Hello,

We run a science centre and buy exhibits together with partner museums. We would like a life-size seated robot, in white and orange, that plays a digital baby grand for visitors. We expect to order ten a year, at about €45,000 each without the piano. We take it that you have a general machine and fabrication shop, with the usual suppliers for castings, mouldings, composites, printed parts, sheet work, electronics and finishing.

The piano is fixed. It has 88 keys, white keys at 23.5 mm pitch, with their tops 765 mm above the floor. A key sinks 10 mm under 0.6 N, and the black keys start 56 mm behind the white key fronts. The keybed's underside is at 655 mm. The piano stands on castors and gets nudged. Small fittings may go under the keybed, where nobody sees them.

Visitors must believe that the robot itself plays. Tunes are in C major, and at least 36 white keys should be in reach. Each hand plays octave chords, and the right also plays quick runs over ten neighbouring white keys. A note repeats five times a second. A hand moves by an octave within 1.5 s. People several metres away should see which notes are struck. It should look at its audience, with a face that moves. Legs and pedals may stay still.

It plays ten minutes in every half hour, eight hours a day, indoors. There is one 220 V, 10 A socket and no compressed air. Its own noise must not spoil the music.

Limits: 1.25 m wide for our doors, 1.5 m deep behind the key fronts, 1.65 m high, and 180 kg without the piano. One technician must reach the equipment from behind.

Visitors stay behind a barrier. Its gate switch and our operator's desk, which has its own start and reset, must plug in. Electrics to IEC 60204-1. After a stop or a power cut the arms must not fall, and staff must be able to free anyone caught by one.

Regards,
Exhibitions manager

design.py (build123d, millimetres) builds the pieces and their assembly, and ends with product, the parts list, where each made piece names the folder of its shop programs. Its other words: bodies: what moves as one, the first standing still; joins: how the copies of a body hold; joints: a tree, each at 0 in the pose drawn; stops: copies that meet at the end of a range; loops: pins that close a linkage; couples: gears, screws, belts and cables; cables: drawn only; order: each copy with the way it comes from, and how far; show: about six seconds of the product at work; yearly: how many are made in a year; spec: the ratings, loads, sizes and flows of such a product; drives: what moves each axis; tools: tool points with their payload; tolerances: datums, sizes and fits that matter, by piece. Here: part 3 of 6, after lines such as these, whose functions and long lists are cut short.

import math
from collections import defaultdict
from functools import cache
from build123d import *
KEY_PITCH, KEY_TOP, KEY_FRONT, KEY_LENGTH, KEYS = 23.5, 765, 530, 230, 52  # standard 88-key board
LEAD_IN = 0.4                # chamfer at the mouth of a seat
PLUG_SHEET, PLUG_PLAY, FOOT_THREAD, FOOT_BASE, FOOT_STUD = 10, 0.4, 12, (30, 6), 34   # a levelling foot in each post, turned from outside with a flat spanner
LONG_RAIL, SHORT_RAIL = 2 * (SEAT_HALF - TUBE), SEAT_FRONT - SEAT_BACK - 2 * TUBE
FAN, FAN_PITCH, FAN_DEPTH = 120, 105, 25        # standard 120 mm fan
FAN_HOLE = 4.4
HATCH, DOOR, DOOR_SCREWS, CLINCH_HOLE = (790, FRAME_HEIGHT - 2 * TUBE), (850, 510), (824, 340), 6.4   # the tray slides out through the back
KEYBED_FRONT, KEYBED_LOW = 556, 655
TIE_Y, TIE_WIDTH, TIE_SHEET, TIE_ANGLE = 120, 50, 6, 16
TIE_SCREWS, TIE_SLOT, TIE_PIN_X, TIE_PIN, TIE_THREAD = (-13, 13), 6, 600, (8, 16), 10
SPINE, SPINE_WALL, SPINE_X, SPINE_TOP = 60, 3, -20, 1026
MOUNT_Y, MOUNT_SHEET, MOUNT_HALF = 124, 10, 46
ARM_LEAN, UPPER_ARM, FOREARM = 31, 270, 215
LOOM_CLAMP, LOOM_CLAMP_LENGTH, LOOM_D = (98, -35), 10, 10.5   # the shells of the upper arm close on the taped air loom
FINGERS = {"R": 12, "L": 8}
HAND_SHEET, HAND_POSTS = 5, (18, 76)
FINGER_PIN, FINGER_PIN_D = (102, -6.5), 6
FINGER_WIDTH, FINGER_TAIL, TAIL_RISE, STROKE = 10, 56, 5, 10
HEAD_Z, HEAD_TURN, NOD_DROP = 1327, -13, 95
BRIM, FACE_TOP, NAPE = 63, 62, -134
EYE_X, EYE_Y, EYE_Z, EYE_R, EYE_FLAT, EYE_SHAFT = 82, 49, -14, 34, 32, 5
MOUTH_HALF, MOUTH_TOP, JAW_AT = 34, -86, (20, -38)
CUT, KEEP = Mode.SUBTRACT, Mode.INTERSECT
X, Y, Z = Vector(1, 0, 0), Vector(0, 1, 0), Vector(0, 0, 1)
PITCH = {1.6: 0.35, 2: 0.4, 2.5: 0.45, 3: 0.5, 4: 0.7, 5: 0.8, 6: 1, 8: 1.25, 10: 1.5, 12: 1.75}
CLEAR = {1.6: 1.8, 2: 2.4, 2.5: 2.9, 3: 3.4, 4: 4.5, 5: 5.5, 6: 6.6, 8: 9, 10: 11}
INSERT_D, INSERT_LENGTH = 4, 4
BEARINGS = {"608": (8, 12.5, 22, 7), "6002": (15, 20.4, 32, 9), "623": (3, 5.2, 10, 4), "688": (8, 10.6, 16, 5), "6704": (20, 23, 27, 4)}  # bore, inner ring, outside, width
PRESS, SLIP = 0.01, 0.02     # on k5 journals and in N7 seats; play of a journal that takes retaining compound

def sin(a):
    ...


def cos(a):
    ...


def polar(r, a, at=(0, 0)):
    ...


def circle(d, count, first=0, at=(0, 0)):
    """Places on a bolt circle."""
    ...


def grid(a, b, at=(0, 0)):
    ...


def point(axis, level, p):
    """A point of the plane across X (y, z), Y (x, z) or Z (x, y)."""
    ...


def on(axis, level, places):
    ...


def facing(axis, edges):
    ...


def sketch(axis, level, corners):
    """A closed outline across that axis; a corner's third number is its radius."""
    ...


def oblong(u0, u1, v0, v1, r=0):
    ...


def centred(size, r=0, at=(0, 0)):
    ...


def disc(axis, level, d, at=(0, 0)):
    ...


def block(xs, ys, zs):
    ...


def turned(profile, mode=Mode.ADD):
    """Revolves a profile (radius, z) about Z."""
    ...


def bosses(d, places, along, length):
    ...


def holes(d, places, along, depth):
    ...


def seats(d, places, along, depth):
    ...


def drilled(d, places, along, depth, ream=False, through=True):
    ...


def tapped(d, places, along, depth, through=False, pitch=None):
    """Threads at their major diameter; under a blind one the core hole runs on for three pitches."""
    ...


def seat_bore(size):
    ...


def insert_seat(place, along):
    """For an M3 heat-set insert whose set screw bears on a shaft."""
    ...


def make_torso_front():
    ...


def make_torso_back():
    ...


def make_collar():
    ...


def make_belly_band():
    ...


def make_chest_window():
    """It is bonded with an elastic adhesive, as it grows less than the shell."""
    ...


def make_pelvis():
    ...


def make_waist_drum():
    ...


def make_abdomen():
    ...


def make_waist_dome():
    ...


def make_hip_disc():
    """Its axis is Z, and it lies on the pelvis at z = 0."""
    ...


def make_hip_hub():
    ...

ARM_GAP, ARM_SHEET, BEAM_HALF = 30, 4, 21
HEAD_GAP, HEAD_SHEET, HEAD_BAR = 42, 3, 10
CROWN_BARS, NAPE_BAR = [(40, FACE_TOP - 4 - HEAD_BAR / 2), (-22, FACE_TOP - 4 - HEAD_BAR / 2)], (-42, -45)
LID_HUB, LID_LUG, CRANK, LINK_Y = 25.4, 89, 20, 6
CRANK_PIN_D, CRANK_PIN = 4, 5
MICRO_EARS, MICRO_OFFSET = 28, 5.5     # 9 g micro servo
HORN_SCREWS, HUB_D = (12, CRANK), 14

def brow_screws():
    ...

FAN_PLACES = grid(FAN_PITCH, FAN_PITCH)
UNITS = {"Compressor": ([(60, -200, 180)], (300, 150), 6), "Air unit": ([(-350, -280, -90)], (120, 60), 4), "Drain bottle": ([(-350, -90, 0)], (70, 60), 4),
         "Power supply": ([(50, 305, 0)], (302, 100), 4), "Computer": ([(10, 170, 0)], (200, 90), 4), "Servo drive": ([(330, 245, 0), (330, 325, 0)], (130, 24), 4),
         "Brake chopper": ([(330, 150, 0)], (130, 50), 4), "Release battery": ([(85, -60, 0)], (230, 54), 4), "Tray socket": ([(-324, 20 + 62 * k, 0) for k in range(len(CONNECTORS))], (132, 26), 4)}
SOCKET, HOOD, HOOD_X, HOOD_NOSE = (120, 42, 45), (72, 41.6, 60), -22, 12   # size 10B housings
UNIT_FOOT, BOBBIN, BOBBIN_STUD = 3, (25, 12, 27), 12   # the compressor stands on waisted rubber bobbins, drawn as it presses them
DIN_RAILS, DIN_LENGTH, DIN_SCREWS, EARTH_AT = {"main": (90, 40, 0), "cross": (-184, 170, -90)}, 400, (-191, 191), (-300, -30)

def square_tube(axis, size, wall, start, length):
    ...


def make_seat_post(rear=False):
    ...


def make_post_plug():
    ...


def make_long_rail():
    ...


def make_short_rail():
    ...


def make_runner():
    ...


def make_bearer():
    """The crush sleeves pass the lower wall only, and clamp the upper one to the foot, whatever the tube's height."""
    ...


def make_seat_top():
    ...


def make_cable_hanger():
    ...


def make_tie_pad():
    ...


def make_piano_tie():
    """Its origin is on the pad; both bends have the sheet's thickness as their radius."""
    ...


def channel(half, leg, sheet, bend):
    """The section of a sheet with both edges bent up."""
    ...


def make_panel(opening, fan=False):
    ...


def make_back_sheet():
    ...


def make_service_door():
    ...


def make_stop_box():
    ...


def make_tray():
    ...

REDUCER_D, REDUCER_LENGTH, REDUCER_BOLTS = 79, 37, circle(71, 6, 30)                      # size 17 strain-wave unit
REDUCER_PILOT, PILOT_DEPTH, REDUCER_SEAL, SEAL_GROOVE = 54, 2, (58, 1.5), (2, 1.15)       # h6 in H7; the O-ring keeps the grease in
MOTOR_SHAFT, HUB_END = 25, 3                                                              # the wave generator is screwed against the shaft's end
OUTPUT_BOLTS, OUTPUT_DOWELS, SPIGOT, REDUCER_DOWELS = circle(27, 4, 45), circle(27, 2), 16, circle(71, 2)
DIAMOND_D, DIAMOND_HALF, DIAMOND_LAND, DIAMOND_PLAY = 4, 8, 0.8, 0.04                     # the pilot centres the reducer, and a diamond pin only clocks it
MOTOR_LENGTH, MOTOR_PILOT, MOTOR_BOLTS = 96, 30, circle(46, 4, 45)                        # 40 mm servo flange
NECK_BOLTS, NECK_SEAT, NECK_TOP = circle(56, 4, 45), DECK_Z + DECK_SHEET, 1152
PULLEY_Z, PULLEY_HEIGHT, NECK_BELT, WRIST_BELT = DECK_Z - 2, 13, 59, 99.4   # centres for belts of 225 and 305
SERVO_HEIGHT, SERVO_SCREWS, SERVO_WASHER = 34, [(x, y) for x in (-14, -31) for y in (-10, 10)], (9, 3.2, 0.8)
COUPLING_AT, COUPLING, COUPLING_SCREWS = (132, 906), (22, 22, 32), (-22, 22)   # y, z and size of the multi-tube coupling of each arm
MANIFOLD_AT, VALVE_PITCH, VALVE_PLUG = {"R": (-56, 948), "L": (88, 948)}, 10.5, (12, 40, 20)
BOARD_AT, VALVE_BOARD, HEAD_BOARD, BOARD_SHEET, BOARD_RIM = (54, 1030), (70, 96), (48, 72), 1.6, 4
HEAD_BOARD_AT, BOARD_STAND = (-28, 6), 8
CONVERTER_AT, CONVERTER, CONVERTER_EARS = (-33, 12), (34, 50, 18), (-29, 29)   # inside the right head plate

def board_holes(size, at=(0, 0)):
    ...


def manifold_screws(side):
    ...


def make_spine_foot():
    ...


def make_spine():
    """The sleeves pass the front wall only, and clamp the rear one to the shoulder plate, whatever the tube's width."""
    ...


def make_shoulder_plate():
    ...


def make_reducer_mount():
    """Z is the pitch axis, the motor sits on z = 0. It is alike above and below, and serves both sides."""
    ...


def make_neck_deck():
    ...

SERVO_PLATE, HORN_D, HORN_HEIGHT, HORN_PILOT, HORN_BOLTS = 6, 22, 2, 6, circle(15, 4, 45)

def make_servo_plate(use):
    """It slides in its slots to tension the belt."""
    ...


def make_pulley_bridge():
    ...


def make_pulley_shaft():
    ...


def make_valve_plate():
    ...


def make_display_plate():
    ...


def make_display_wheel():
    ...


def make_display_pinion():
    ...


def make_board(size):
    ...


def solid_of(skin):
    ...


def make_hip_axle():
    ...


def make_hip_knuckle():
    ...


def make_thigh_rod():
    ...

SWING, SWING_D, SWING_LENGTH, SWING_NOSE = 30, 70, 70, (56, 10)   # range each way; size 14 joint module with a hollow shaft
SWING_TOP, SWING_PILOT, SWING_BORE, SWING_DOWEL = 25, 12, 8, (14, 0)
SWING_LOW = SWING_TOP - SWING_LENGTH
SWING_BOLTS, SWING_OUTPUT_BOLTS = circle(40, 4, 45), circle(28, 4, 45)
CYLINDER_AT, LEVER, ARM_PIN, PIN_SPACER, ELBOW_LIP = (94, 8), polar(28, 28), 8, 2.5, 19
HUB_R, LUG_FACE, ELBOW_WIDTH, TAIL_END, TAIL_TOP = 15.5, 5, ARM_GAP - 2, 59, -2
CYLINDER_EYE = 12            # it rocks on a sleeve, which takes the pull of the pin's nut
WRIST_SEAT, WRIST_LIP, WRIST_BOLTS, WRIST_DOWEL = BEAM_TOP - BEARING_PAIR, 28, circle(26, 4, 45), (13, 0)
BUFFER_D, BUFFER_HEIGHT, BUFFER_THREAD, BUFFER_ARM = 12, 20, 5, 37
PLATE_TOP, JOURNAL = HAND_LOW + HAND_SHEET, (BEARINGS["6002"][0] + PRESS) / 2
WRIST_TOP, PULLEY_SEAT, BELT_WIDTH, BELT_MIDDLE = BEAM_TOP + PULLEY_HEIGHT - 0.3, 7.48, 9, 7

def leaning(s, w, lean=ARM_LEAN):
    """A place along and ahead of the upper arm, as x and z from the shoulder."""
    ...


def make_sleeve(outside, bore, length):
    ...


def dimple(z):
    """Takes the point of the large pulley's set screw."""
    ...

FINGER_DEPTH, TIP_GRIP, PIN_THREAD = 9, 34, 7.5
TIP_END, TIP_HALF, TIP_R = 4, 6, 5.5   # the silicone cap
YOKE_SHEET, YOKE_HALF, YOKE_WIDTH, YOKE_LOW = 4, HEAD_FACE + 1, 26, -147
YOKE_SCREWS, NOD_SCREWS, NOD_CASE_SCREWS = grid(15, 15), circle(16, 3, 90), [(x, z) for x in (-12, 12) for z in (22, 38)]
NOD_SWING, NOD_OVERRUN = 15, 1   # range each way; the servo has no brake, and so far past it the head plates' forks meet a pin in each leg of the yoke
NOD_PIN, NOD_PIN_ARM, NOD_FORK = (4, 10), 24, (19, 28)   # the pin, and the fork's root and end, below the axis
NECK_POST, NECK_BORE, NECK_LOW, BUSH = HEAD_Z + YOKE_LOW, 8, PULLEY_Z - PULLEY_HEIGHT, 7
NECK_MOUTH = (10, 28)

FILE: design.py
NECK_BEARING = BEARINGS["6002"][3]
NECK_RECESS = NECK_BEARING + 1   # a bearing at each end of the housing; the lower one runs clear of the deck
HOUSING_SKIN = [(37.5, NECK_SEAT), (38, NECK_SEAT + 0.5), (38, NECK_TOP - 1), (37, NECK_TOP)]
NECK_SKIN = [(7, NECK_LOW), (PULLEY_SEAT, NECK_LOW + 0.5), (PULLEY_SEAT, NECK_TOP - 20), (JOURNAL, NECK_TOP - 19), (JOURNAL, NECK_TOP), (9.5, NECK_TOP), (9.5, NECK_TOP + 1), (22.5, NECK_TOP + 1), (23, NECK_TOP + 1.5),
             (23, NECK_TOP + 9), (22, NECK_TOP + 10), (15, NECK_TOP + 10, 1), (15, NECK_POST - 0.5), (14.5, NECK_POST)]
FACE_SERVO_AT, EYE_CRANK, HOBBY_EARS = (30, 10), -115, grid(48, 10, (-10, 0))
LINK = math.dist(FACE_SERVO_AT, (EYE_X, EYE_Z))
HEAD_BARS = [*CROWN_BARS, NAPE_BAR]


def make_neck_housing():
    with BuildPart() as piece:
        turned(solid_of(HOUSING_SKIN))
        holes(WRIST_LIP, [(0, 0, NECK_SEAT)], Z, NECK_TOP - NECK_SEAT)
        seats(seat_bore("6002"), [(0, 0, NECK_TOP)], -Z, NECK_BEARING)
        seats(seat_bore("6002"), [(0, 0, NECK_SEAT)], Z, NECK_RECESS)
        tapped(5, on(Z, NECK_SEAT, NECK_BOLTS), Z, 13)
    return piece.part


def make_neck_shaft():
    with BuildPart() as piece:
        turned(solid_of(NECK_SKIN))
        holes(NECK_BORE, [(0, 0, NECK_LOW)], Z, NECK_POST - NECK_LOW)
        holes(NECK_MOUTH[0], [(0, 0, NECK_POST)], -Z, NECK_MOUTH[1])
        dimple(PULLEY_Z - BELT_MIDDLE)
        tapped(3, on(Z, NECK_POST, YOKE_SCREWS), -Z, 9)
    return piece.part


def make_nod_yoke():
    half, axis = YOKE_HALF + YOKE_SHEET, -NOD_DROP - YOKE_LOW
    with BuildPart() as piece:
        extrude(sketch(X, -YOKE_WIDTH / 2, channel(half, axis, YOKE_SHEET, YOKE_SHEET)), YOKE_WIDTH)
        for side in (-1, 1):
            bosses(YOKE_WIDTH, [(0, side * YOKE_HALF, axis)], Y * side, YOKE_SHEET)
            drilled(CLEAR[3], on(Y, side * half, [(x, axis + z) for x, z in NOD_SCREWS]), Y * -side, YOKE_SHEET)
            drilled(NOD_PIN[0], [(0, side * half, axis - NOD_PIN_ARM)], Y * -side, YOKE_SHEET, ream=True)
        drilled(CLEAR[3], on(Z, 0, YOKE_SCREWS), Z, YOKE_SHEET)
        drilled(BUSH, [(0, 0, YOKE_SHEET)], -Z, YOKE_SHEET, ream=True)
    return piece.part


def make_head_plate(side):
    top, t = FACE_TOP - 4, HEAD_SHEET
    servos = [FACE_SERVO_AT, JAW_AT] if side == "R" else [FACE_SERVO_AT]
    other_horn = polar(CRANK, EYE_CRANK if side == "R" else LID_LUG, FACE_SERVO_AT)
    slant, (root, end) = NOD_SWING + NOD_OVERRUN + math.degrees(math.asin(NOD_PIN[0] / 2 / NOD_PIN_ARM)), NOD_FORK
    prong = [*((down * sin(slant) / cos(slant), -NOD_DROP - down, 1.5) for down in (root, end)), (19, -NOD_DROP - end, 5)]
    fork = [(-x, z, r) for x, z, r in prong[::-1]] + prong
    with BuildPart() as piece:
        extrude(sketch(Y, 0, [*fork, (22, -58, 8), (44, -50, 8), (52, EYE_Z - 9, 6), (EYE_X + 9, EYE_Z - 9, 9), (EYE_X + 9, EYE_Z + 9, 9),
                              (54, EYE_Z + 9, 6), (54, top, 5), (-54, top, 5), (-54, -54, 8), (-22, -62, 8)]), t)
        holes(26, [(0, 0, -NOD_DROP)], Y, t)
        holes(CLEAR[3], [(x, 0, z - NOD_DROP) for x, z in NOD_CASE_SCREWS], Y, t)
        holes(CLEAR[4], on(Y, 0, HEAD_BARS), Y, t)
        holes(8, [point(Y, 0, other_horn)], Y, t)  # for the driver
        drilled(BUSH, [(EYE_X, 0, EYE_Z)], Y, t, ream=True)
        for x, z in servos:
            extrude(sketch(Y, 0, oblong(x - 30.3, x + 10.3, z - 10.3, z + 10.3)), t, mode=CUT)  # standard 40 x 20 servo
            tapped(3, [(x + u, 0, z + v) for u, v in HOBBY_EARS], Y, t, through=True)
        if side == "L":
            tapped(3, on(Y, 0, [JAW_AT, *board_holes(HEAD_BOARD, HEAD_BOARD_AT)]), Y, t, through=True)
        else:
            tapped(3, [(CONVERTER_AT[0], 0, CONVERTER_AT[1] + z) for z in CONVERTER_EARS], Y, t, through=True)
    return piece.part


def make_head_bar():
    with BuildPart() as piece:
        extrude(sketch(Y, -HEAD_GAP / 2, oblong(-HEAD_BAR / 2, HEAD_BAR / 2, -HEAD_BAR / 2, HEAD_BAR / 2)), HEAD_GAP)
        for side in (-1, 1):
            tapped(4, [(0, side * HEAD_GAP / 2, 0)], Y * -side, 10)
        tapped(4, [(0, 0, HEAD_BAR / 2)], -Z, HEAD_BAR, through=True)
    return piece.part


def make_face_link():
    with BuildPart() as piece:
        extrude(sketch(Z, 0, oblong(-4.5, LINK + 4.5, -4.5, 4.5, 4.5)), HEAD_SHEET)
        drilled(4, [(0, 0, 0)], Z, HEAD_SHEET, ream=True)
        drilled(CRANK_PIN_D + 0.3, [(LINK, 0, 0)], Z, HEAD_SHEET)
    return piece.part


EYE_SHAFT_HALF, EYE_PLAY, CRANK_SCREW = EYE_Y + EYE_R - 3, 0.05, 5.5


def make_eye_shaft():
    with BuildPart() as piece:
        extrude(disc(Z, -EYE_SHAFT_HALF, EYE_SHAFT - EYE_PLAY), 2 * EYE_SHAFT_HALF)
    return piece.part


def make_eye_crank():
    with BuildPart() as piece:
        extrude(sketch(Z, 0, oblong(0, CRANK + 4.5, -4.5, 4.5, 4)), 3)
        extrude(disc(Z, 0, HUB_D), 10)
        bosses(CRANK_PIN_D, [(CRANK, 0, 0)], -Z, CRANK_PIN)
        holes(EYE_SHAFT + 0.2, [(0, 0, 0)], Z, 10)
        insert_seat((0, -HUB_D / 2, CRANK_SCREW), Y)
    return piece.part


# ---------------------------------------------------------------- standard parts
SOCKET_HEADS = {1.6: (3, 1.5), 2: (3.8, 1.5), 2.5: (4.5, 2), 3: (5.5, 2.5), 4: (7, 3), 5: (8.5, 4), 6: (10, 5), 8: (13, 6), 10: (16, 8)}  # head, key
BUTTON_HEADS = {2.5: (4.7, 1.5, 1.5), 3: (5.7, 1.65, 2), 4: (7.6, 2.2, 2.5), 5: (9.5, 2.75, 3), 6: (10.5, 3.3, 4)}
PAN_HEADS = {2.2: (4.2, 1.8), 2.9: (5.5, 2.4), 3.5: (6.6, 2.9), 4.2: (8, 3.5)}
NUTS = {3: (5.5, 2.4, 4), 4: (7, 3.2, 5), 5: (8, 4.7, 6.2), 6: (10, 5.2, 7), 10: (16, 8.4, 11.4)}      # across flats, hexagon, height
WASHERS = {4: (4.3, 9, 0.8), 5: (5.3, 10, 1), 6: (6.4, 12, 1.6), 8: (8.4, 16, 1.6), 10: (10.5, 20, 2)}


def hexagon(level, flats):
    return sketch(Z, level, circle(flats / cos(30), 6))


def make_standard(name):
    kind, size = name.split()
    d, length = (*map(float, size.lstrip("M").split("x")), 0)[:2]
    shank = [(0, -length), (0.38 * d, -length), (d / 2, 0.12 * d - length), (d / 2, 0)]
    with BuildPart() as piece:
        if kind == "ISO4762":
            turned([*shank, (SOCKET_HEADS[d][0] / 2, 0), (SOCKET_HEADS[d][0] / 2, d), (0, d)])
            extrude(hexagon(0.45 * d, SOCKET_HEADS[d][1]), d, mode=CUT)
        elif kind == "ISO7380":
            head, high, key = BUTTON_HEADS[d]
            turned([*shank, (head / 2, 0), (head / 2, 0.2 * high), (0.68 * key, high), (0, high)])
            extrude(hexagon(0.35 * high, key), d, mode=CUT)
        elif kind == "TAPPING":
            head, high = PAN_HEADS[d]
            turned([(0, -length), (0.1 * d, -length), (d / 2, 0.8 * d - length), (d / 2, 0), (head / 2, 0), (head / 2, 0.58 * high), (0.33 * head, high), (0, high)])
            add([block((-a * d, a * d), (-b * d, b * d), (high / 2, high)) for a, b in ((0.45, 0.1), (0.1, 0.45))], mode=CUT)
        elif kind == "ISO4026":
            turned([*shank, (0, 0)])
            extrude(hexagon(-0.5 * d, d / 2), d, mode=CUT)
        elif kind == "ISO2338":
            turned([(0, 0), (0.4 * d, 0), (d / 2, 0.1 * d), (d / 2, length - 0.1 * d), (0.4 * d, length), (0, length)])
        elif kind == "ORING":
            revolve(disc(Y, 0, length, ((d + length) / 2, 0)), Axis.Z)
        elif kind == "CLINCH":
            turned([(d / 2, -0.9), (CLINCH_HOLE / 2, -0.9), (CLINCH_HOLE / 2, 0), (4.35, 0), (4.35, 2), (d / 2, 2)])
        elif kind == "ISO7089":
            extrude(disc(Z, 0, WASHERS[d][1]), WASHERS[d][2])
            holes(WASHERS[d][0], [(0, 0, 0)], Z, d)
        elif kind == "ISO10511":
            extrude(hexagon(0, NUTS[d][0]), NUTS[d][1])
            extrude(disc(Z, 0, 0.94 * NUTS[d][0]), NUTS[d][2])
            holes(d, [(0, 0, 0)], Z, 2 * d)
        else:
            extrude(hexagon(0, NUTS[d][0]), 0.8 * d)
            turned([(0, 0), (0.475 * NUTS[d][0], 0), (0.475 * NUTS[d][0], 2 * d, 0.45 * NUTS[d][0]), (0, 2 * d)])
            holes(d, [(0, 0, 0)], Z, 1.3 * d)
    return piece.part


def make_bearing_ring(size, inner):
    bore, ring, outside, width = BEARINGS[size]
    return make_sleeve(ring, bore, width) if inner else make_sleeve(outside, ring + 0.2, width)


def make_shoulder_screw(d, length, thread, run):
    with BuildPart() as piece:
        turned([(0, -length - run), (thread / 2, -length - run), (thread / 2, -length), (d / 2 - 0.02, -length), (d / 2 - 0.02, 0), (0.8 * d, 0), (0.8 * d, 0.7 * d), (0, 0.7 * d)])
        extrude(hexagon(0.25 * d, d / 2), d, mode=CUT)
    return piece.part


def make_standoff(d, length, stud):
    with BuildPart() as piece:
        extrude(hexagon(0, NUTS[d][0]), length)
        bosses(d, [(0, 0, 0)], -Z, stud)
        holes(d, [(0, 0, length)], -Z, min(length - 1, 10))
    return piece.part


def make_earth_stud():
    with BuildPart() as piece:
        turned([(0, -12), (2.5, -12), (2.5, 0), (5.5, 0), (5.5, 1.6), (0, 1.6)])
        extrude(hexagon(1.6, 8), 3.5)
        add(block((0, 16), (-2.5, 2.5), (0.8, 1.6)))  # lug
    return piece.part


def make_weld_stud():
    with BuildPart() as piece:
        turned([(0, 0), (6, 0), (6, 1), (5, 1), (5, 2.6), (2.5, 2.6), (2.5, 10), (0, 10)])
        extrude(hexagon(2.6, 8), 4.7)
        add(block((0, 16), (-2.5, 2.5), (1.8, 2.6)))  # lug
    return piece.part


def make_insert():
    with BuildPart() as piece:
        extrude(disc(Z, -INSERT_LENGTH, INSERT_D), INSERT_LENGTH)
        holes(3, [(0, 0, 0)], -Z, INSERT_LENGTH)
    return piece.part


def make_levelling_foot():
    with BuildPart() as piece:
        extrude(hexagon(0, FOOT_BASE[0]), FOOT_BASE[1])
        extrude(disc(Z, FOOT_BASE[1], FOOT_THREAD), FOOT_STUD)
    return piece.part


def make_locating_pin():
    r, end = TIE_PIN[0] / 2, -TIE_SHEET - TIE_PIN[1]
    with BuildPart() as piece:
        extrude(hexagon(0, NUTS[TIE_THREAD][0]), 6)
        turned([(0, end), (r - 1.5, end), (r, end + 3), (r, 0.5 - TIE_SHEET), (TIE_THREAD / 2, 0.5 - TIE_SHEET), (TIE_THREAD / 2, 0), (0, 0)])
    return piece.part


def make_diamond_pin():
    """A round shank below z = 0; the head is relieved along X."""
    r, head, land = (DIAMOND_D - SLIP) / 2, (DIAMOND_D - DIAMOND_PLAY) / 2, DIAMOND_LAND / 2
    with BuildPart() as piece:
        turned(solid_of([(head, 0), (head, DIAMOND_HALF - LEAD_IN), (head - LEAD_IN, DIAMOND_HALF)]))
        extrude(sketch(Z, 0, [(land, -head), (head - land, 0), (land, head), (-land, head), (land - head, 0), (-land, -head)]), DIAMOND_HALF, mode=KEEP)
        turned(solid_of([(r - LEAD_IN, -DIAMOND_HALF), (r, LEAD_IN - DIAMOND_HALF), (r, 0)]))
    return piece.part


def make_wrist_buffer():
    """A steel pin in a polyurethane sleeve; its collar bears on z = 0."""
    with BuildPart() as piece:
        turned(solid_of([(BUFFER_THREAD / 2, -HAND_SHEET), (BUFFER_THREAD / 2, 0), (BUFFER_D / 2, 0), (BUFFER_D / 2, BUFFER_HEIGHT, 1)]))
        extrude(hexagon(BUFFER_HEIGHT, 4), -3, mode=CUT)
    return piece.part


def make_bobbin():
    d, waist, height = BOBBIN
    with BuildPart() as piece:
        turned([(0, 0), (d / 2, 0), (d / 2, 3), (waist / 2, 9, 4), (waist / 2, height - 9, 4), (d / 2, height - 3), (d / 2, height), (0, height)])
        bosses(6, [(0, 0, -BOBBIN_STUD)], Z, height + 2 * BOBBIN_STUD)
    return piece.part


def make_grommet(hole, deep):
    r = hole / 2
    with BuildPart() as piece:
        turned([(r - 3, -deep), (r + 0.3, -deep), (r + 0.3, 0), (r + 3, 0), (r + 3, 2), (r - 3, 2)])
    return piece.part


def make_bush():
    with BuildPart() as piece:
        turned([(EYE_SHAFT / 2, -3), (BUSH / 2 + 0.02, -3), (BUSH / 2 + 0.02, 0), (5.5, 0), (5.5, 1), (EYE_SHAFT / 2, 1)])
    return piece.part

# ---------------------------------------------------------------- bought drives; each is a fixed and a moving part about Z
def make_pitch_motor():
    with BuildPart() as piece:
        extrude(sketch(Z, -5, oblong(-20, 20, -20, 20, 2)), 5)
        extrude(sketch(Z, -MOTOR_LENGTH, [(x * a, y * b) for x, y, turn in ((1, 1, 1), (-1, 1, -1), (-1, -1, 1), (1, -1, -1)) for a, b in ((20, 6.5), (6.5, 20))[::turn]]), MOTOR_LENGTH - 5)
        extrude(disc(Z, 0, MOTOR_PILOT - 0.03), 2.5)
        add([block((20, 28), (-6, 6), (z, z + 16)) for z in (-84, -40)])  # plugs for encoder, and for power and brake
        holes(CLEAR[4], on(Z, -5, MOTOR_BOLTS), Z, 5)
        holes(24.4, [(0, 0, -60)], Z, 50)
        holes(8.1, [(0, 0, -80)], Z, 90)
    return piece.part


def make_pitch_rotor():
    with BuildPart() as piece:
        turned([(0, -79.9), (4, -79.9), (4, -59.9), (12, -59.9), (12, -10.1), (4, -10.1), (4, MOTOR_SHAFT), (0, MOTOR_SHAFT)])
        add(block((3, 5), (-4, 4), (10, MOTOR_SHAFT)), mode=CUT)
        holes(3, [(0, 0, MOTOR_SHAFT)], -Z, 9)
    return piece.part


def make_reducer_case():
    pilot, tip, groove, (wide, deep) = REDUCER_PILOT / 2 - 0.005, 0.2 - PILOT_DEPTH, sum(REDUCER_SEAL) / 2, SEAL_GROOVE
    with BuildPart() as piece:
        turned([(21.5, tip), (pilot - 0.3, tip), (pilot, tip + 0.3), (pilot, 0), (groove - wide / 2, 0), (groove - wide / 2, deep), (groove + wide / 2, deep), (groove + wide / 2, 0),
                (REDUCER_D / 2, 0), (REDUCER_D / 2, 9), (31, 9), (31, 24), (28, 27), (28, REDUCER_LENGTH - 1), (20.1, REDUCER_LENGTH - 1), (20.1, 30.1), (24.1, 30.1), (24.1, 24.9), (21.5, 24.9)])
        holes(CLEAR[4], on(Z, 0, REDUCER_BOLTS), Z, 9)
        holes(4, on(Z, 0, REDUCER_DOWELS), Z, 9)
    return piece.part


def make_flexspline():
    with BuildPart() as piece:
        turned([(0, 22), (20.4, 22), (20.4, 1), (21.4, 1), (21.4, 25), (24, 25), (24, 30), (20, 30), (20, REDUCER_LENGTH), (0, REDUCER_LENGTH)])
        holes(SPIGOT, [(0, 0, REDUCER_LENGTH)], -Z, 4)
        holes(8, [(0, 0, 0)], Z, REDUCER_LENGTH)  # for the wave generator's screw; the pitch shaft plugs it
        holes(5, on(Z, REDUCER_LENGTH, OUTPUT_BOLTS + OUTPUT_DOWELS), -Z, 10)
    return piece.part


def make_wave_generator():
    end = MOTOR_SHAFT - MOUNT_SHEET
    with BuildPart() as piece:
        turned([(4, 1), (20.3, 1), (20.3, 9), (9, 9), (9, end + HUB_END), (CLEAR[3] / 2, end + HUB_END), (CLEAR[3] / 2, end), (4, end)])
        add(block((3, 5), (-3, 3), (1, end)))
    return piece.part


def make_swing_case():
    r, bore, pilot, nose, shoulder = SWING_D / 2, SWING_BORE / 2, SWING_PILOT / 2 - 0.02, SWING_NOSE[0] / 2, SWING_LOW + SWING_NOSE[1]
    with BuildPart() as piece:
        turned([(bore, SWING_TOP + 2), (pilot, SWING_TOP + 2), (pilot, SWING_TOP), (r - 2, SWING_TOP), (r, SWING_TOP - 2), (r, shoulder + 2), (r - 2, shoulder), (nose, shoulder),
                (nose, SWING_LOW + 4), (nose - 2, SWING_LOW + 2), (20.1, SWING_LOW + 2), (20.1, SWING_LOW + 7.9), (24.1, SWING_LOW + 7.9), (24.1, SWING_LOW + 14.1), (bore, SWING_LOW + 14.1)])
        holes(4, on(Z, SWING_TOP, [*SWING_BOLTS, SWING_DOWEL]), -Z, 9)
    return piece.part


def make_swing_output():
    bore, pilot = SWING_BORE / 2, SWING_PILOT / 2 - 0.02
    with BuildPart() as piece:
        turned([(bore, SWING_LOW - 2), (pilot, SWING_LOW - 2), (pilot, SWING_LOW), (20, SWING_LOW), (20, SWING_LOW + 8), (24, SWING_LOW + 8), (24, SWING_LOW + 14), (bore, SWING_LOW + 14)])
        holes(4, on(Z, SWING_LOW, [*SWING_OUTPUT_BOLTS, SWING_DOWEL]), Z, 9)
    return piece.part


ELBOW_AT = leaning(UPPER_ARM, 0)
ROD_EYE = (ELBOW_AT[0] + LEVER[0], ELBOW_AT[1] + LEVER[1])
ROD_REACH, BARREL, BARREL_R = math.dist(leaning(*CYLINDER_AT), ROD_EYE), 126, 12
MOTOR_BESIDE, GEARBOX, GEARBOX_R, ELBOW_MOTOR_END = -25, (14, 30), 12.5, 100   # its motor and brake lie beside the screw


def make_elbow_cylinder():
    with BuildPart() as piece:
        turned([(0, 5), (8, 5), (8, GEARBOX[1]), (BARREL_R, GEARBOX[1]), (BARREL_R, BARREL - 14), (8, BARREL - 8), (8, BARREL), (4.05, BARREL), (4.05, 60), (0, 60)])
        extrude(sketch(Z, GEARBOX[0], centred((2 * GEARBOX_R - MOTOR_BESIDE, 2 * GEARBOX_R), GEARBOX_R, (MOTOR_BESIDE / 2, 0))), GEARBOX[1] - GEARBOX[0])
        bosses(2 * BARREL_R, [(MOTOR_BESIDE, 0, GEARBOX[1])], Z, ELBOW_MOTOR_END - GEARBOX[1])
        extrude(disc(Y, 0.2 - ARM_GAP / 2, 20), ARM_GAP - 0.4)
        holes(CYLINDER_EYE, [(0, -ARM_GAP, 0)], Y, 2 * ARM_GAP)
    return piece.part


def make_elbow_rod():
    with BuildPart() as piece:
        extrude(disc(Z, 80, 8), ROD_REACH - 84)
        extrude(disc(Y, 0.1 - LUG_FACE, 14, (0, ROD_REACH)), 2 * LUG_FACE - 0.2)
        holes(ARM_PIN, [(0, -10, ROD_REACH)], Y, 20)
    return piece.part


def make_tube_plug():
    half, bore = SPINE / 2, SPINE / 2 - SPINE_WALL + 0.03
    with BuildPart() as piece:
        extrude(sketch(Z, 0, oblong(-half, half, -half, half, 2 * SPINE_WALL)), 3)
        square_tube(Z, 2 * bore, 2, -12, 12)
    return piece.part


def make_bus_servo():
    with BuildPart() as piece:
        extrude(sketch(Z, -SERVO_HEIGHT, oblong(-35.25, 11.25, -14.25, 14.25, 3)), SERVO_HEIGHT)
        holes(6.1, [(0, 0, 0)], -Z, 12)
        holes(20.2, [(0, 0, 0)], -Z, 3.1)
        holes(3, on(Z, 0, SERVO_SCREWS), -Z, 6)
    return piece.part


def make_bus_shaft():
    pilot = HORN_PILOT / 2 - 0.02
    with BuildPart() as piece:
        turned([(0, -11.9), (3, -11.9), (3, -3), (10, -3), (10, 0.5), (HORN_D / 2, 0.5), (HORN_D / 2, HORN_HEIGHT), (pilot, HORN_HEIGHT), (pilot, HORN_HEIGHT + 1.5), (0, HORN_HEIGHT + 1.5)])
        holes(2.5, on(Z, HORN_HEIGHT, HORN_BOLTS), -Z, 5)
    return piece.part


# HTD 5M: teeth, outside, bore. At the joint's peak of 7 N m the belt pulls 315 N.
PULLEYS, BELT_BACK = {"Large pulley": (28, 43.4, 15), "Small pulley": (14, 21.1, 8)}, 1.6


def make_pulley(teeth, outside, bore):
    """Only the small one has flanges, so that the endless belt slips over the large one from its end."""
    r, flanged = outside / 2, teeth < 20
    with BuildPart() as piece:
        extrude(disc(Z, 0, bore + (2 if flanged else 4)), 1)
        extrude(disc(Z, 1, outside), PULLEY_HEIGHT - 1)
        holes(3.1, on(Z, 1, circle(outside - 1.2, teeth, 180 / teeth)), Z, PULLEY_HEIGHT)
        if flanged:
            bosses(outside + 4, [(0, 0, 1), (0, 0, PULLEY_HEIGHT - 1)], Z, 1)
        holes(bore, [(0, 0, 0)], Z, PULLEY_HEIGHT)
        if flanged:
            holes(3, [(0, -r, BELT_MIDDLE)], Y, outside)   # the cross pin lies under two gaps
        else:
            holes(3, [(0, 0, BELT_MIDDLE)], X, r)
    return piece.part


def make_belt(centres):
    """The large pulley is at the origin, the small one on +X."""
    loops = []
    for more in (BELT_BACK, 0):
        big, small = (PULLEYS[name][1] / 2 + more for name in PULLEYS)
        a = math.degrees(math.acos((big - small) / centres))
        ends = [[Vector(*polar(r, t, (x, 0)), -BELT_WIDTH / 2) for t in (a, middle, -a)] for r, x, middle in ((big, 0, 180), (small, centres, 0))]
        loops.append(facing(Z, [*(Edge.make_three_point_arc(*e) for e in ends), *(Edge.make_line(ends[0][k], ends[1][k]) for k in (0, 2))]))
    with BuildPart() as piece:
        extrude(loops[0], BELT_WIDTH)
        extrude(loops[1], BELT_WIDTH, mode=CUT)
    return piece.part


def make_nod_servo():
    """Its axis is Y."""
    with BuildPart() as piece:
        extrude(sketch(Y, -HEAD_GAP / 2, oblong(-17, 17, -14, 43, 4)), HEAD_GAP)
        holes(10.1, [(0, -HEAD_GAP / 2, 0)], Y, HEAD_GAP)
        for side in (-1, 1):
            holes(24.4, [(0, side * HEAD_GAP / 2, 0)], Y * -side, 2)
            holes(3, on(Y, side * HEAD_GAP / 2, NOD_CASE_SCREWS), Y * -side, 6)
    return piece.part


def make_nod_horns():
    with BuildPart() as piece:
        extrude(disc(Y, -YOKE_HALF, 10), 2 * YOKE_HALF)
        for side in (-1, 1):
            bosses(24, [(0, side * YOKE_HALF, 0)], Y * -side, 5.9)
            holes(3, on(Y, side * YOKE_HALF, NOD_SCREWS), Y * -side, 5.9)
    return piece.part


def make_hobby_servo():
    with BuildPart() as piece:
        extrude(sketch(Z, -27, oblong(-30, 10, -10, 10, 1.5)), 37.5)
        extrude(sketch(Z, 0, oblong(-37.5, 17.5, -9, 9, 1.5)), 2.5)
        holes(4.2, on(Z, 0, HOBBY_EARS), Z, 2.5)
        holes(6.1, [(0, 0, 2)], Z, 9)
    return piece.part


def make_hobby_horn():
    with BuildPart() as piece:
        extrude(disc(Z, 2.1, 6), 10)
        extrude(sketch(Z, 12, oblong(-4.5, CRANK + 4.5, -4.5, 4.5, 4.5)), 3)
        holes(3, [(x, 0, 12) for x in HORN_SCREWS], Z, 3)
    return piece.part


def make_micro_servo():
    with BuildPart() as piece:
        extrude(sketch(Z, -20, oblong(MICRO_OFFSET - 11, MICRO_OFFSET + 11, -6, 6, 1)), 24)
        extrude(sketch(Z, -2.5, oblong(MICRO_OFFSET - 16.5, MICRO_OFFSET + 16.5, -6, 6, 1)), 2.5)
        extrude(disc(Z, 4, 11), 5.5)
        holes(2.4, on(Z, 0, brow_screws()), -Z, 2.5)
        holes(4.9, [(0, 0, 2)], Z, 8)
    return piece.part


def make_micro_spline():
    return make_sleeve(4.76, 2, 11.4)


def make_display_motor():
    with BuildPart() as piece:
        extrude(sketch(Z, -24, oblong(-6, 6, -5, 5, 1)), 24)
        holes(3.1, [(0, 0, 0)], -Z, 6)
        holes(1.6, [(way * 4.5, 0, 0) for way in (-1, 1)], -Z, 3)
    return piece.part


def make_display_shaft():
    with BuildPart() as piece:
        extrude(disc(Z, -5.9, 3.03), 15.9)
    return piece.part


def make_pin_cylinder():
    """Its flange bears on z = 0."""
    with BuildPart() as piece:
        extrude(hexagon(0, 12), 3)
        turned([(0, -31), (1.2, -31), (1.2, -26), (4.4, -26), (4.4, -8), (5, -8), (5, 0), (0, 0)])
        holes(6, [(0, 0, -22)], Z, 4 + STROKE)
        holes(3.1, [(0, 0, -10)], Z, 14)
    return piece.part


def make_cylinder_rod():
    pin = FINGER_PIN[1] + TAIL_RISE - PLATE_TOP
    with BuildPart() as piece:
        turned([(0, -22), (2.95, -22), (2.95, -18), (1.5, -18), (1.5, pin - 10), (0, pin - 10)])
        extrude(sketch(Y, -7.3, [(-4, pin - 11), (4, pin - 11), (4, pin + 4, 4), (-4, pin + 4, 4)]), 14.6)
        add(block((-5, 5), (-5.3, 5.3), (pin - 7.5, pin + 5)), mode=CUT)
        bosses(3, [(0, -6, pin)], Y, 12)
    return piece.part


def make_cylinder_nut():
    with BuildPart() as piece:
        extrude(hexagon(0, 12), 3)
        holes(10, [(0, 0, 0)], Z, 3)
    return piece.part


TIP_STRETCH = 0.3


def make_finger_tip():
    with BuildPart() as piece:
        extrude(sketch(Y, -6.5, [(-TIP_GRIP, -TIP_HALF), (TIP_END, -TIP_HALF, TIP_R), (TIP_END, TIP_HALF, TIP_R), (-TIP_GRIP, TIP_HALF)]), FINGER_WIDTH + 3)
        add(block((-TIP_GRIP, 0), (TIP_STRETCH - FINGER_WIDTH / 2, FINGER_WIDTH / 2 - TIP_STRETCH), (TIP_STRETCH - FINGER_DEPTH / 2, FINGER_DEPTH / 2 - TIP_STRETCH)), mode=CUT)
    return piece.part


def valve_places(side):
    return [(k - (FINGERS[side] - 1) / 2) * VALVE_PITCH for k in range(FINGERS[side])]


def valve_socket(side):
    """Z runs out of a manifold's multi-pin socket: on the right at its side, on the left, where the tube coupling is in the way, at its top."""
    return Location(Plane((9, -32, 0), X, -Y) if side == "R" else Plane((9, 0, FINGERS[side] * VALVE_PITCH / 2 + 20), X, Z))


LATCH, LATCH_GAP, BARB, VALVE_CATCH, HOOD_CATCH = 1.2, 0.2, 0.6, -2.5, 58   # the plugs' latches, and where they catch


def make_valve_plug():
    side, top = VALVE_PLUG[0] / 2, VALVE_PLUG[2] - 2
    arm = side + LATCH_GAP
    latch = [(side, top), (arm + LATCH, top), (arm + LATCH, VALVE_CATCH - 3), (arm, VALVE_CATCH - 3), (side - BARB, VALVE_CATCH), (arm, VALVE_CATCH), (arm, top - 6), (side, top - 6)]
    with BuildPart() as piece:
        extrude(sketch(Z, 0, centred(VALVE_PLUG[:2], 2)), VALVE_PLUG[2])
        extrude(sketch(Z, 0, centred((7, 30), 1)), -4)
        for s in (-1, 1):
            extrude(sketch(Y, -4, [(s * x, z) for x, z in latch]), 8)
    return piece.part


def make_manifold(side):
    """X is forward, Z along the row of valves."""
    half = FINGERS[side] * VALVE_PITCH / 2
    with BuildPart() as piece:
        add(block((0, 18), (-26, 26), (-half - 14, half + 14)))
        add([block((18, 44), (-25, 25), (z - 4.8, z + 4.8)) for z in valve_places(side)])
        add([block((44, 50), (-23, -10), (z - 3, z + 3)) for z in valve_places(side)])   # coils
        bosses(7, [(44, 14, z) for z in valve_places(side)], X, 14)                      # push-in fittings
        bosses(11, [(9, 14, -half - 14)], -Z, 8)                                         # air inlet
        extrude(valve_socket(side) * sketch(Z, 0, centred(VALVE_PLUG[:2])), -6)
        extrude(valve_socket(side) * sketch(Z, 0, centred((7.1, 30.1), 1)), -4.5, mode=CUT)
        add([valve_socket(side) * block((s * (VALVE_PLUG[0] / 2 - BARB - LATCH_GAP), s * 7), (-5, 5), (-6, VALVE_CATCH + 0.1)) for s in (-1, 1)], mode=CUT)
        holes(CLEAR[4], [(0, 0, z - MANIFOLD_AT[side][1]) for y, z in manifold_screws(side)], X, 18)
    return piece.part


def make_tube_coupling():
    """X is forward."""
    deep, wide, high = COUPLING
    with BuildPart() as piece:
        extrude(sketch(Z, -high / 2, oblong(0, deep, -wide / 2, wide / 2, 3)), high)
        extrude(sketch(X, 0, centred((14, high + 22), 3)), 4)
        holes(LOOM_D + 1.5, [(deep / 2 + 2, 0, -high / 2)], Z, high)
        holes(CLEAR[4], [(0, 0, z) for z in COUPLING_SCREWS], X, 4)
    return piece.part


def make_converter():
    with BuildPart() as piece:
        extrude(sketch(Z, 0, centred(CONVERTER, 2)), CONVERTER[2])
        extrude(sketch(Z, 0, centred((12, CONVERTER[1] + 16), 3)), 3)
        holes(CLEAR[3], [(0, v, 0) for v in CONVERTER_EARS], Z, 3)
    return piece.part


# ---------------------------------------------------------------- bought equipment in the seat
def unit_feet(name):
    places, (a, b), d = UNITS[name]
    extrude(sketch(Z, 0, centred((a + 16, b + 16), 4)), UNIT_FOOT)
    holes(CLEAR[d], on(Z, 0, grid(a, b)), Z, UNIT_FOOT)


def make_compressor():
    with BuildPart() as piece:
        unit_feet("Compressor")
        add([block((x - 10, x + 10), (-45, 45), (3, 60)) for x in (-100, 100)])
        revolve(sketch(Y, 0, [(-170, 95), (170, 95), (170, 160, 40), (-170, 160, 40)]), Axis((0, 0, 95), X))  # receiver
        add(block((-70, 70), (-35, 35), (150, 190)))
        bosses(100, [(-105, 0, 230)], X, 210)
        add([block((x - 28, x + 28), (-34, 34), (260, 325)) for x in (-70, 70)])
        bosses(14, [(165, 0, 95)], X, 25)
        bosses(18, [(124, 0, 14)], Z, 22)   # automatic drain
    return piece.part


def make_air_unit():
    with BuildPart() as piece:
        unit_feet("Air unit")
        add(block((-50, 50), (22, 25), (3, 150)))
        add(block((-50, 50), (-18, 22), (100, 140)))
        bosses(34, [(-28, 0, 30)], Z, 150)      # bowl and knob
        bosses(40, [(-28, -18, 120)], -Y, 16)   # gauge
        add(block((12, 42), (-12, 14), (140, 180)))
    return piece.part


def make_drain_bottle():
    with BuildPart() as piece:
        unit_feet("Drain bottle")
        turned([(0, 3), (34, 3), (34, 140, 12), (18, 140), (18, 155), (0, 155)])
    return piece.part


CASES = {"Power supply": (127, 84), "Computer": (106, 56), "Servo drive": (40, 120), "Brake chopper": (66, 50), "Release battery": (60, 75)}  # width, height


def make_cased_unit(name):
    length, (width, height) = UNITS[name][1][0] - 24, CASES[name]
    with BuildPart() as piece:
        unit_feet(name)
        add(block((-length / 2, length / 2), (-width / 2, width / 2), (3, height)))
        add([block((x, x + 4), (-width / 2, width / 2 - 16), (height - 8, height)) for x in range(8 - length // 2, length // 2 - 8, 12)], mode=CUT)
        add(block((-length / 3, length / 3), (width / 2 - 12, width / 2 - 2), (height, height + 10)))  # terminals
    return piece.part


def hood_nose(more):
    return sketch(Z, SOCKET[2], centred((HOOD[0] - 12 + more, HOOD[1] - 12 + more), 3, (HOOD_X, 0)))


def make_tray_socket():
    """The tray's cables enter beside the hood, which two latches hold."""
    side, root, top = SOCKET[1] / 2, SOCKET[2] - 15, HOOD_CATCH + 10
    latch = [(side, root), (side + LATCH, root), (side + LATCH, top), (side, top), (side, HOOD_CATCH + 4), (HOOD[1] / 2 - BARB, HOOD_CATCH), (side, HOOD_CATCH)]
    with BuildPart() as piece:
        unit_feet("Tray socket")
        extrude(sketch(Z, 0, centred(SOCKET[:2], 5)), SOCKET[2])
        for s in (-1, 1):
            extrude(sketch(X, HOOD_X - 12, [(s * y, z) for y, z in latch]), 24)
        extrude(hood_nose(0.1), -HOOD_NOSE - 1, mode=CUT)
    return piece.part


def make_tray_plug():
    with BuildPart() as piece:
        extrude(sketch(Z, SOCKET[2], centred(HOOD[:2], 5, (HOOD_X, 0))), HOOD[2])
        extrude(hood_nose(0), -HOOD_NOSE)
        add([block((HOOD_X - 13, HOOD_X + 13), (s * (HOOD[1] / 2 - BARB - LATCH_GAP), s * HOOD[1]), (HOOD_CATCH - 0.1, HOOD_CATCH + 5)) for s in (-1, 1)], mode=CUT)
    return piece.part


def make_din_rail():
    with BuildPart() as piece:  # 35 x 7.5 top-hat rail
        half = [(13.5, 0), (13.5, 6.5), (17.5, 6.5), (17.5, 7.5), (12.5, 7.5), (12.5, 1)]
        extrude(sketch(X, -DIN_LENGTH / 2, half + [(-y, z) for y, z in half[::-1]]), DIN_LENGTH)
        holes(CLEAR[4], [(x, 0, 0) for x in DIN_SCREWS], Z, 1)
    return piece.part


def make_din_unit(width, height):
    half = [(15, 6.5), (15, 4), (44, 4), (44, 0.65 * height), (23, 0.65 * height), (23, height)]
    with BuildPart() as piece:
        extrude(sketch(X, -width / 2, [(17.5, 7.5), (17.5, 6.5), *half, *[(-y, z) for y, z in half[::-1]], (-17.5, 6.5), (-17.5, 7.5)]), width)
    return piece.part


def make_fan():
    with BuildPart() as piece:
        extrude(sketch(Z, 0, oblong(-FAN / 2, FAN / 2, -FAN / 2, FAN / 2, 6)), FAN_DEPTH)
        holes(FAN - 4, [(0, 0, 0)], Z, FAN_DEPTH)
        bosses(42, [(0, 0, 3)], Z, FAN_DEPTH - 3)
        add([block((-FAN / 2, FAN / 2), (-2, 2), (FAN_DEPTH - 3, FAN_DEPTH)), block((-2, 2), (-FAN / 2, FAN / 2), (FAN_DEPTH - 3, FAN_DEPTH))])
        add([Rot(0, 0, a) * Pos(0, 0, 12) * Rot(35, 0, 0) * block((16, 54), (-11, 11), (-0.8, 0.8)) for a in range(0, 360, 60)])
        holes(FAN_HOLE, on(Z, 0, FAN_PLACES), Z, FAN_DEPTH)
    return piece.part


def make_stop_button():
    with BuildPart() as piece:
        turned([(0, -45), (11, -45), (11, 0), (15, 0), (15, 8), (8, 8), (8, 16), (20, 16), (20, 27, 7), (0, 27)])
    return piece.part


def make_key_switch():
    with BuildPart() as piece:
        turned([(0, -45), (11, -45), (11, 0), (15, 0), (15, 10, 2), (0, 10)])
        extrude(sketch(Z, 10, centred((2, 9))), -8, mode=CUT)
    return piece.part


def make_panel_socket():
    with BuildPart() as piece:
        turned([(0, -25), (11, -25), (11, 0), (15, 0), (15, 4), (8, 4), (8, 14), (6, 14), (6, 5), (0, 5)])
    return piece.part


def make_stop_nut():
    return make_sleeve(30, 22, 6)


def make_mains_inlet():
    with BuildPart() as piece:
        extrude(sketch(Z, 0, oblong(-25, 25, -28, 28, 4)), 4)
        extrude(sketch(Z, -28, oblong(-13.7, 13.7, -23.7, 23.7, 2)), 28)
        extrude(sketch(Z, -14, [(-12, -20), (12, -20), (12, -8), (7, -3), (-7, -3), (-12, -8)]), 18, mode=CUT)  # IEC C14
        add(block((-9, 9), (8, 20), (4, 8)))
        holes(3.2, [(u, 0, 0) for u in (-20, 20)], Z, 4)
    return piece.part


# ---------------------------------------------------------------- the piano that it plays
PIANO_HALF, PIANO_LOW, PIANO_TOP, FALLBOARD, LID_ANGLE = 700, 690, 900, 712, 25.5
PIANO_LEGS, PEDAL_PITCH, KEY_THICK, KEY_BED = [(722, -655), (722, 655), (1525, 365)], 96, 12, 738
TIE_BUSHES = [(TIE_PIN_X, s * TIE_Y) for s in (-1, 1)]   # plain bushes, set into the keybed for the pins
LID_HINGES, LID_FRONT, STRETCHER, KEY_PIVOT = (1030, 1260), 715, 1090, (KEY_LENGTH - 7, -15)
KEY_DIP, KEY_OVERHANG, BRACES = 2.6, 5, [(1045, -52), (1045, 52)]   # a key sinks 10 at its front, onto the front rail
KEY_RAIL = KEY_TOP + KEY_PIVOT[1] - ((KEY_PIVOT[0] - KEY_OVERHANG) * sin(KEY_DIP) + KEY_PIVOT[1] + KEY_THICK) / cos(KEY_DIP)


def piano_plan(front, by=0):
    return [(front, by - PIANO_HALF), (1225 - by, by - PIANO_HALF, 190 - by), (1225 - by, by * 0.4 - 215, 420 + by), (1625 - by, 195 + by * 0.4, 280 - by), (1625 - by, PIANO_HALF - by, 310 - by), (front, PIANO_HALF - by)]


def key_y(k):
    return (k - (KEYS - 1) / 2) * KEY_PITCH


def make_piano_case():
    keyboard = KEYS * KEY_PITCH / 2 + 2
    with BuildPart() as piece:
        extrude(sketch(Z, PIANO_LOW, piano_plan(KEY_FRONT + KEY_OVERHANG)), PIANO_TOP - PIANO_LOW)
        extrude(sketch(Y, -PIANO_HALF, [(500, 793), (738, 793, 12), (728, PIANO_TOP), (500, PIANO_TOP)]), 2 * PIANO_HALF, mode=CUT)
        extrude(sketch(Y, -keyboard, [(500, KEY_BED), (KEY_FRONT + KEY_LENGTH + 2, KEY_BED), (KEY_FRONT + KEY_LENGTH + 2, PIANO_TOP), (500, PIANO_TOP)]), 2 * keyboard, mode=CUT)
        add(block((KEY_FRONT + KEY_OVERHANG, KEY_FRONT + 30), (-keyboard, keyboard), (KEY_BED, KEY_RAIL)))
        add(block((FALLBOARD, 780), (-keyboard, keyboard), (KEY_TOP + 13, 840)))
        extrude(sketch(Z, PIANO_TOP - 30, piano_plan(KEY_FRONT + 265, 28)), 30, mode=CUT)
        add(block((KEYBED_FRONT, 920), (8 - PIANO_HALF, PIANO_HALF - 8), (KEYBED_LOW, PIANO_LOW)))
        holes(TIE_PIN[0] + 0.1, on(Z, KEYBED_LOW, TIE_BUSHES), Z, TIE_PIN[1] + 4)
        extrude(sketch(X, 812, [(-310, 860), (310, 860), (310, 1075, 20), (0, 1100, 900), (-310, 1075, 20)]), 16)  # music desk
        for x, y in PIANO_LEGS:
            loft([sketch(Z, z, oblong(x - h, x + h, y - h, y + h)) for z, h in ((90, 22), (PIANO_LOW, 36))])
            extrude(sketch(Y, y - 37, [(x - 115, PIANO_LOW), (x - 115, 630), (x - 40, 615, 40), (x - 36, 575), (x + 36, 575), (x + 40, 615, 40), (x + 60, 630), (x + 60, PIANO_LOW)]), 74)
        add(block((818, 908), (-135, 135), (45, 120)))   # pedal box and lyre
        add([block((838, 888), (y - 18, y + 18), (120, 660)) for y in (-52, 52)])
    return piece.part


def make_piano_lid():
    """Raised on its prop."""
    raised, foot = Pos(0, PIANO_HALF, PIANO_TOP + 10) * Rot(-LID_ANGLE, 0, 0) * Pos(0, -PIANO_HALF, 0), Vector(1030, -640, PIANO_TOP - 30)
    head = (raised * Pos(foot.X, -600, 4)).position
    with BuildPart() as piece:
        extrude(raised * sketch(Z, 0, piano_plan(LID_FRONT)), 18)
        loft([sketch(Z, p.Z, oblong(p.X - w, p.X + w, p.Y - 9, p.Y + 9)) for p, w in ((foot, 34), (foot + (head - foot) * 0.4, 13), (head, 9))], ruled=True)
    return piece.part


def make_soundboard():
    with BuildPart() as piece:
        extrude(sketch(Z, PIANO_TOP - 30, piano_plan(KEY_FRONT + 265, 28.2)), 12)
        add(block((700, STRETCHER - 20), (-PIANO_HALF, PIANO_HALF), (PIANO_LOW, PIANO_TOP)), mode=CUT)
    return piece.part


def make_white_key():
    with BuildPart() as piece:
        add(block((0, KEY_LENGTH), (0.5 - KEY_PITCH / 2, KEY_PITCH / 2 - 0.5), (-KEY_THICK, 0)))
        bosses(12, [point(Y, 0.5 - KEY_PITCH / 2, KEY_PIVOT)], Y, KEY_PITCH - 1)
        holes(4.1, [point(Y, -KEY_PITCH, KEY_PIVOT)], Y, 2 * KEY_PITCH)
    return piece.part


def make_resting_keys():
    """The keys that no finger reaches, on the pivot rod of all."""
    half = KEYS * KEY_PITCH / 2 + 2
    with BuildPart() as piece:
        with Locations([(0, key_y(k), 0) for k in range(KEYS) if k not in PLAYED]):
            add(block((0, KEY_LENGTH), (0.5 - KEY_PITCH / 2, KEY_PITCH / 2 - 0.5), (-KEY_THICK, 0)))
            bosses(12, [point(Y, 0.5 - KEY_PITCH / 2, KEY_PIVOT)], Y, KEY_PITCH - 1)
        bosses(4, [point(Y, -half, KEY_PIVOT)], Y, 2 * half)
    return piece.part


def make_black_keys():
    """The bass lies on the robot's left."""
    gaps = [KEYS - 1.5 - k for k in range(KEYS - 1) if k % 7 not in (1, 4)]
    with BuildPart() as piece:
        add(block((FALLBOARD + 2, FALLBOARD + 12), (key_y(0), key_y(KEYS - 1)), (KEY_TOP + 0.5, KEY_TOP + 13)))
        add([block((KEY_FRONT + 56, FALLBOARD + 2), (key_y(k) - 5.5, key_y(k) + 5.5), (KEY_TOP + 0.5, KEY_TOP + 12)) for k in gaps])
    return piece.part


def make_castor():
    with BuildPart() as piece:
        add(block((-23, 23), (-23, 23), (48, 90)))
        bosses(52, [(0, -14, 26)], Y, 28)
    return piece.part


def make_lyre_brace():
    with BuildPart() as piece:
        extrude(disc(Z, 80, 10), PIANO_LOW - 80)
    return piece.part


def make_pedal():
    with BuildPart() as piece:
        extrude(sketch(Z, 62, [(700, -20, 19), (760, -17, 40), (818, -9), (818, 9), (760, 17, 40), (700, 20, 19)]), 10)
    return piece.part


def make_lid_hinge():
    with BuildPart() as piece:
        extrude(sketch(X, -24, [(-26, 0), (0, 0), (0, 10), (-26, 10 + 26 * sin(LID_ANGLE) / cos(LID_ANGLE))]), 48)
    return piece.part


# ---------------------------------------------------------------- list of pieces
WHITE, ORANGE, BLACK, BLUE = "white paint", "#ee7f12 paint", "black paint", "#3f9fd8 paint"
STEEL, ALLOY, BLACK_ALLOY = "mild steel S235", "aluminium 6061-T6", "#1e1e20 anodised aluminium"
MAKERS, PIECES = {}, {}


def made(name, maker, material, finish, *sizes):
    MAKERS[name] = lambda: maker(*sizes)
    PIECES[name] = {"folder": name.lower().replace(" ", "_"), "material": material, "finish": finish}


def bought(name, sold_as, maker, *sizes, **more):
    MAKERS[name] = lambda: maker(*sizes)
    PIECES[name] = {"bought": sold_as, **more}


def thread(d, places, along, depth, male=False, pitch=None):
    return [{"male": male, "d": d, "pitch": pitch or PITCH[d], "from": tuple(Vector(p)), "to": tuple(Vector(p) + along * depth)} for p in places]


def standard(sold_as):
    kind, size = sold_as.split()
    name = {"ISO4762": "Cap screw", "ISO7380": "Button screw", "TAPPING": "Tapping screw", "ISO4026": "Set screw", "ISO7089": "Washer", "ISO10511": "Lock nut", "DIN1587": "Dome nut",
            "ISO2338": "Dowel", "ORING": "O-ring", "CLINCH": "Clinch nut"}[kind] + " " + size
    bought(name, sold_as, make_standard, sold_as)
    return name


made("Front post", make_seat_post, STEEL, BLUE)
made("Rear post", make_seat_post, STEEL, BLUE, True)
made("Post plug", make_post_plug, STEEL, BLUE)
made("Long rail", make_long_rail, STEEL, WHITE)
made("Short rail", make_short_rail, STEEL, WHITE)
made("Runner", make_runner, STEEL, WHITE)
made("Bearer", make_bearer, STEEL, WHITE)
made("Seat top", make_seat_top, STEEL, WHITE)
made("Cable hanger", make_cable_hanger, STEEL, WHITE)
made("Tie pad", make_tie_pad, STEEL, WHITE)
made("Piano tie", make_piano_tie, STEEL, BLACK)
made("Front panel", make_panel, STEEL, WHITE, LONG_RAIL)
made("Side panel", make_panel, STEEL, WHITE, SHORT_RAIL, True)
made("Back sheet", make_back_sheet, STEEL, WHITE)
made("Service door", make_service_door, STEEL, WHITE)
made("Stop box", make_stop_box, "PA12", "yellow paint")
made("Tray", make_tray, STEEL, "zinc steel")
made("Stop pad", make_tie_pad, STEEL, "zinc steel")
made("Spine foot", make_spine_foot, STEEL, BLACK)
made("Spine", make_spine, STEEL, BLACK)
made("Shoulder plate", make_shoulder_plate, ALLOY, "aluminium")
made("Reducer mount", make_reducer_mount, ALLOY, "aluminium")
made("Neck deck", make_neck_deck, ALLOY, "aluminium")
made("Servo plate", make_servo_plate, ALLOY, BLACK_ALLOY, "neck")
made("Wrist servo plate", make_servo_plate, ALLOY, BLACK_ALLOY, "wrist")
made("Pulley bridge", make_pulley_bridge, ALLOY, BLACK_ALLOY)
made("Pulley shaft", make_pulley_shaft, "stainless steel 303", "stainless steel")
made("Valve plate", make_valve_plate, "aluminium 5052-H32", BLACK_ALLOY)
made("Display plate", make_display_plate, ALLOY, BLACK_ALLOY)
made("Display wheel", make_display_wheel, "brass C360", "brass")
made("Display pinion", make_display_pinion, "brass C360", "brass")
made("Valve board", make_board, "FR4", "green", VALVE_BOARD)
made("Head board", make_board, "FR4", "green", HEAD_BOARD)
made("Torso front", make_torso_front, "PA12", WHITE)
made("Torso back", make_torso_back, "PA12", WHITE)
made("Collar", make_collar, "PA12", ORANGE)
made("Belly band", make_belly_band, "PA12", ORANGE)
made("Chest window", make_chest_window, "acrylic", "#3a3630 clear")
made("Pelvis", make_pelvis, "PA12", WHITE)
made("Waist drum", make_waist_drum, "PA12", BLACK)
made("Abdomen", make_abdomen, "PA12", WHITE)
made("Waist dome", make_waist_dome, "PA12", ORANGE)
made("Hip disc", make_hip_disc, "PA12", ORANGE)
made("Hip hub", make_hip_hub, "PA12", BLACK)
made("Hip axle", make_hip_axle, ALLOY, "aluminium")
made("Hip knuckle", make_hip_knuckle, ALLOY, "dark grey anodised aluminium")
made("Thigh rod", make_thigh_rod, ALLOY, "dark grey anodised aluminium")
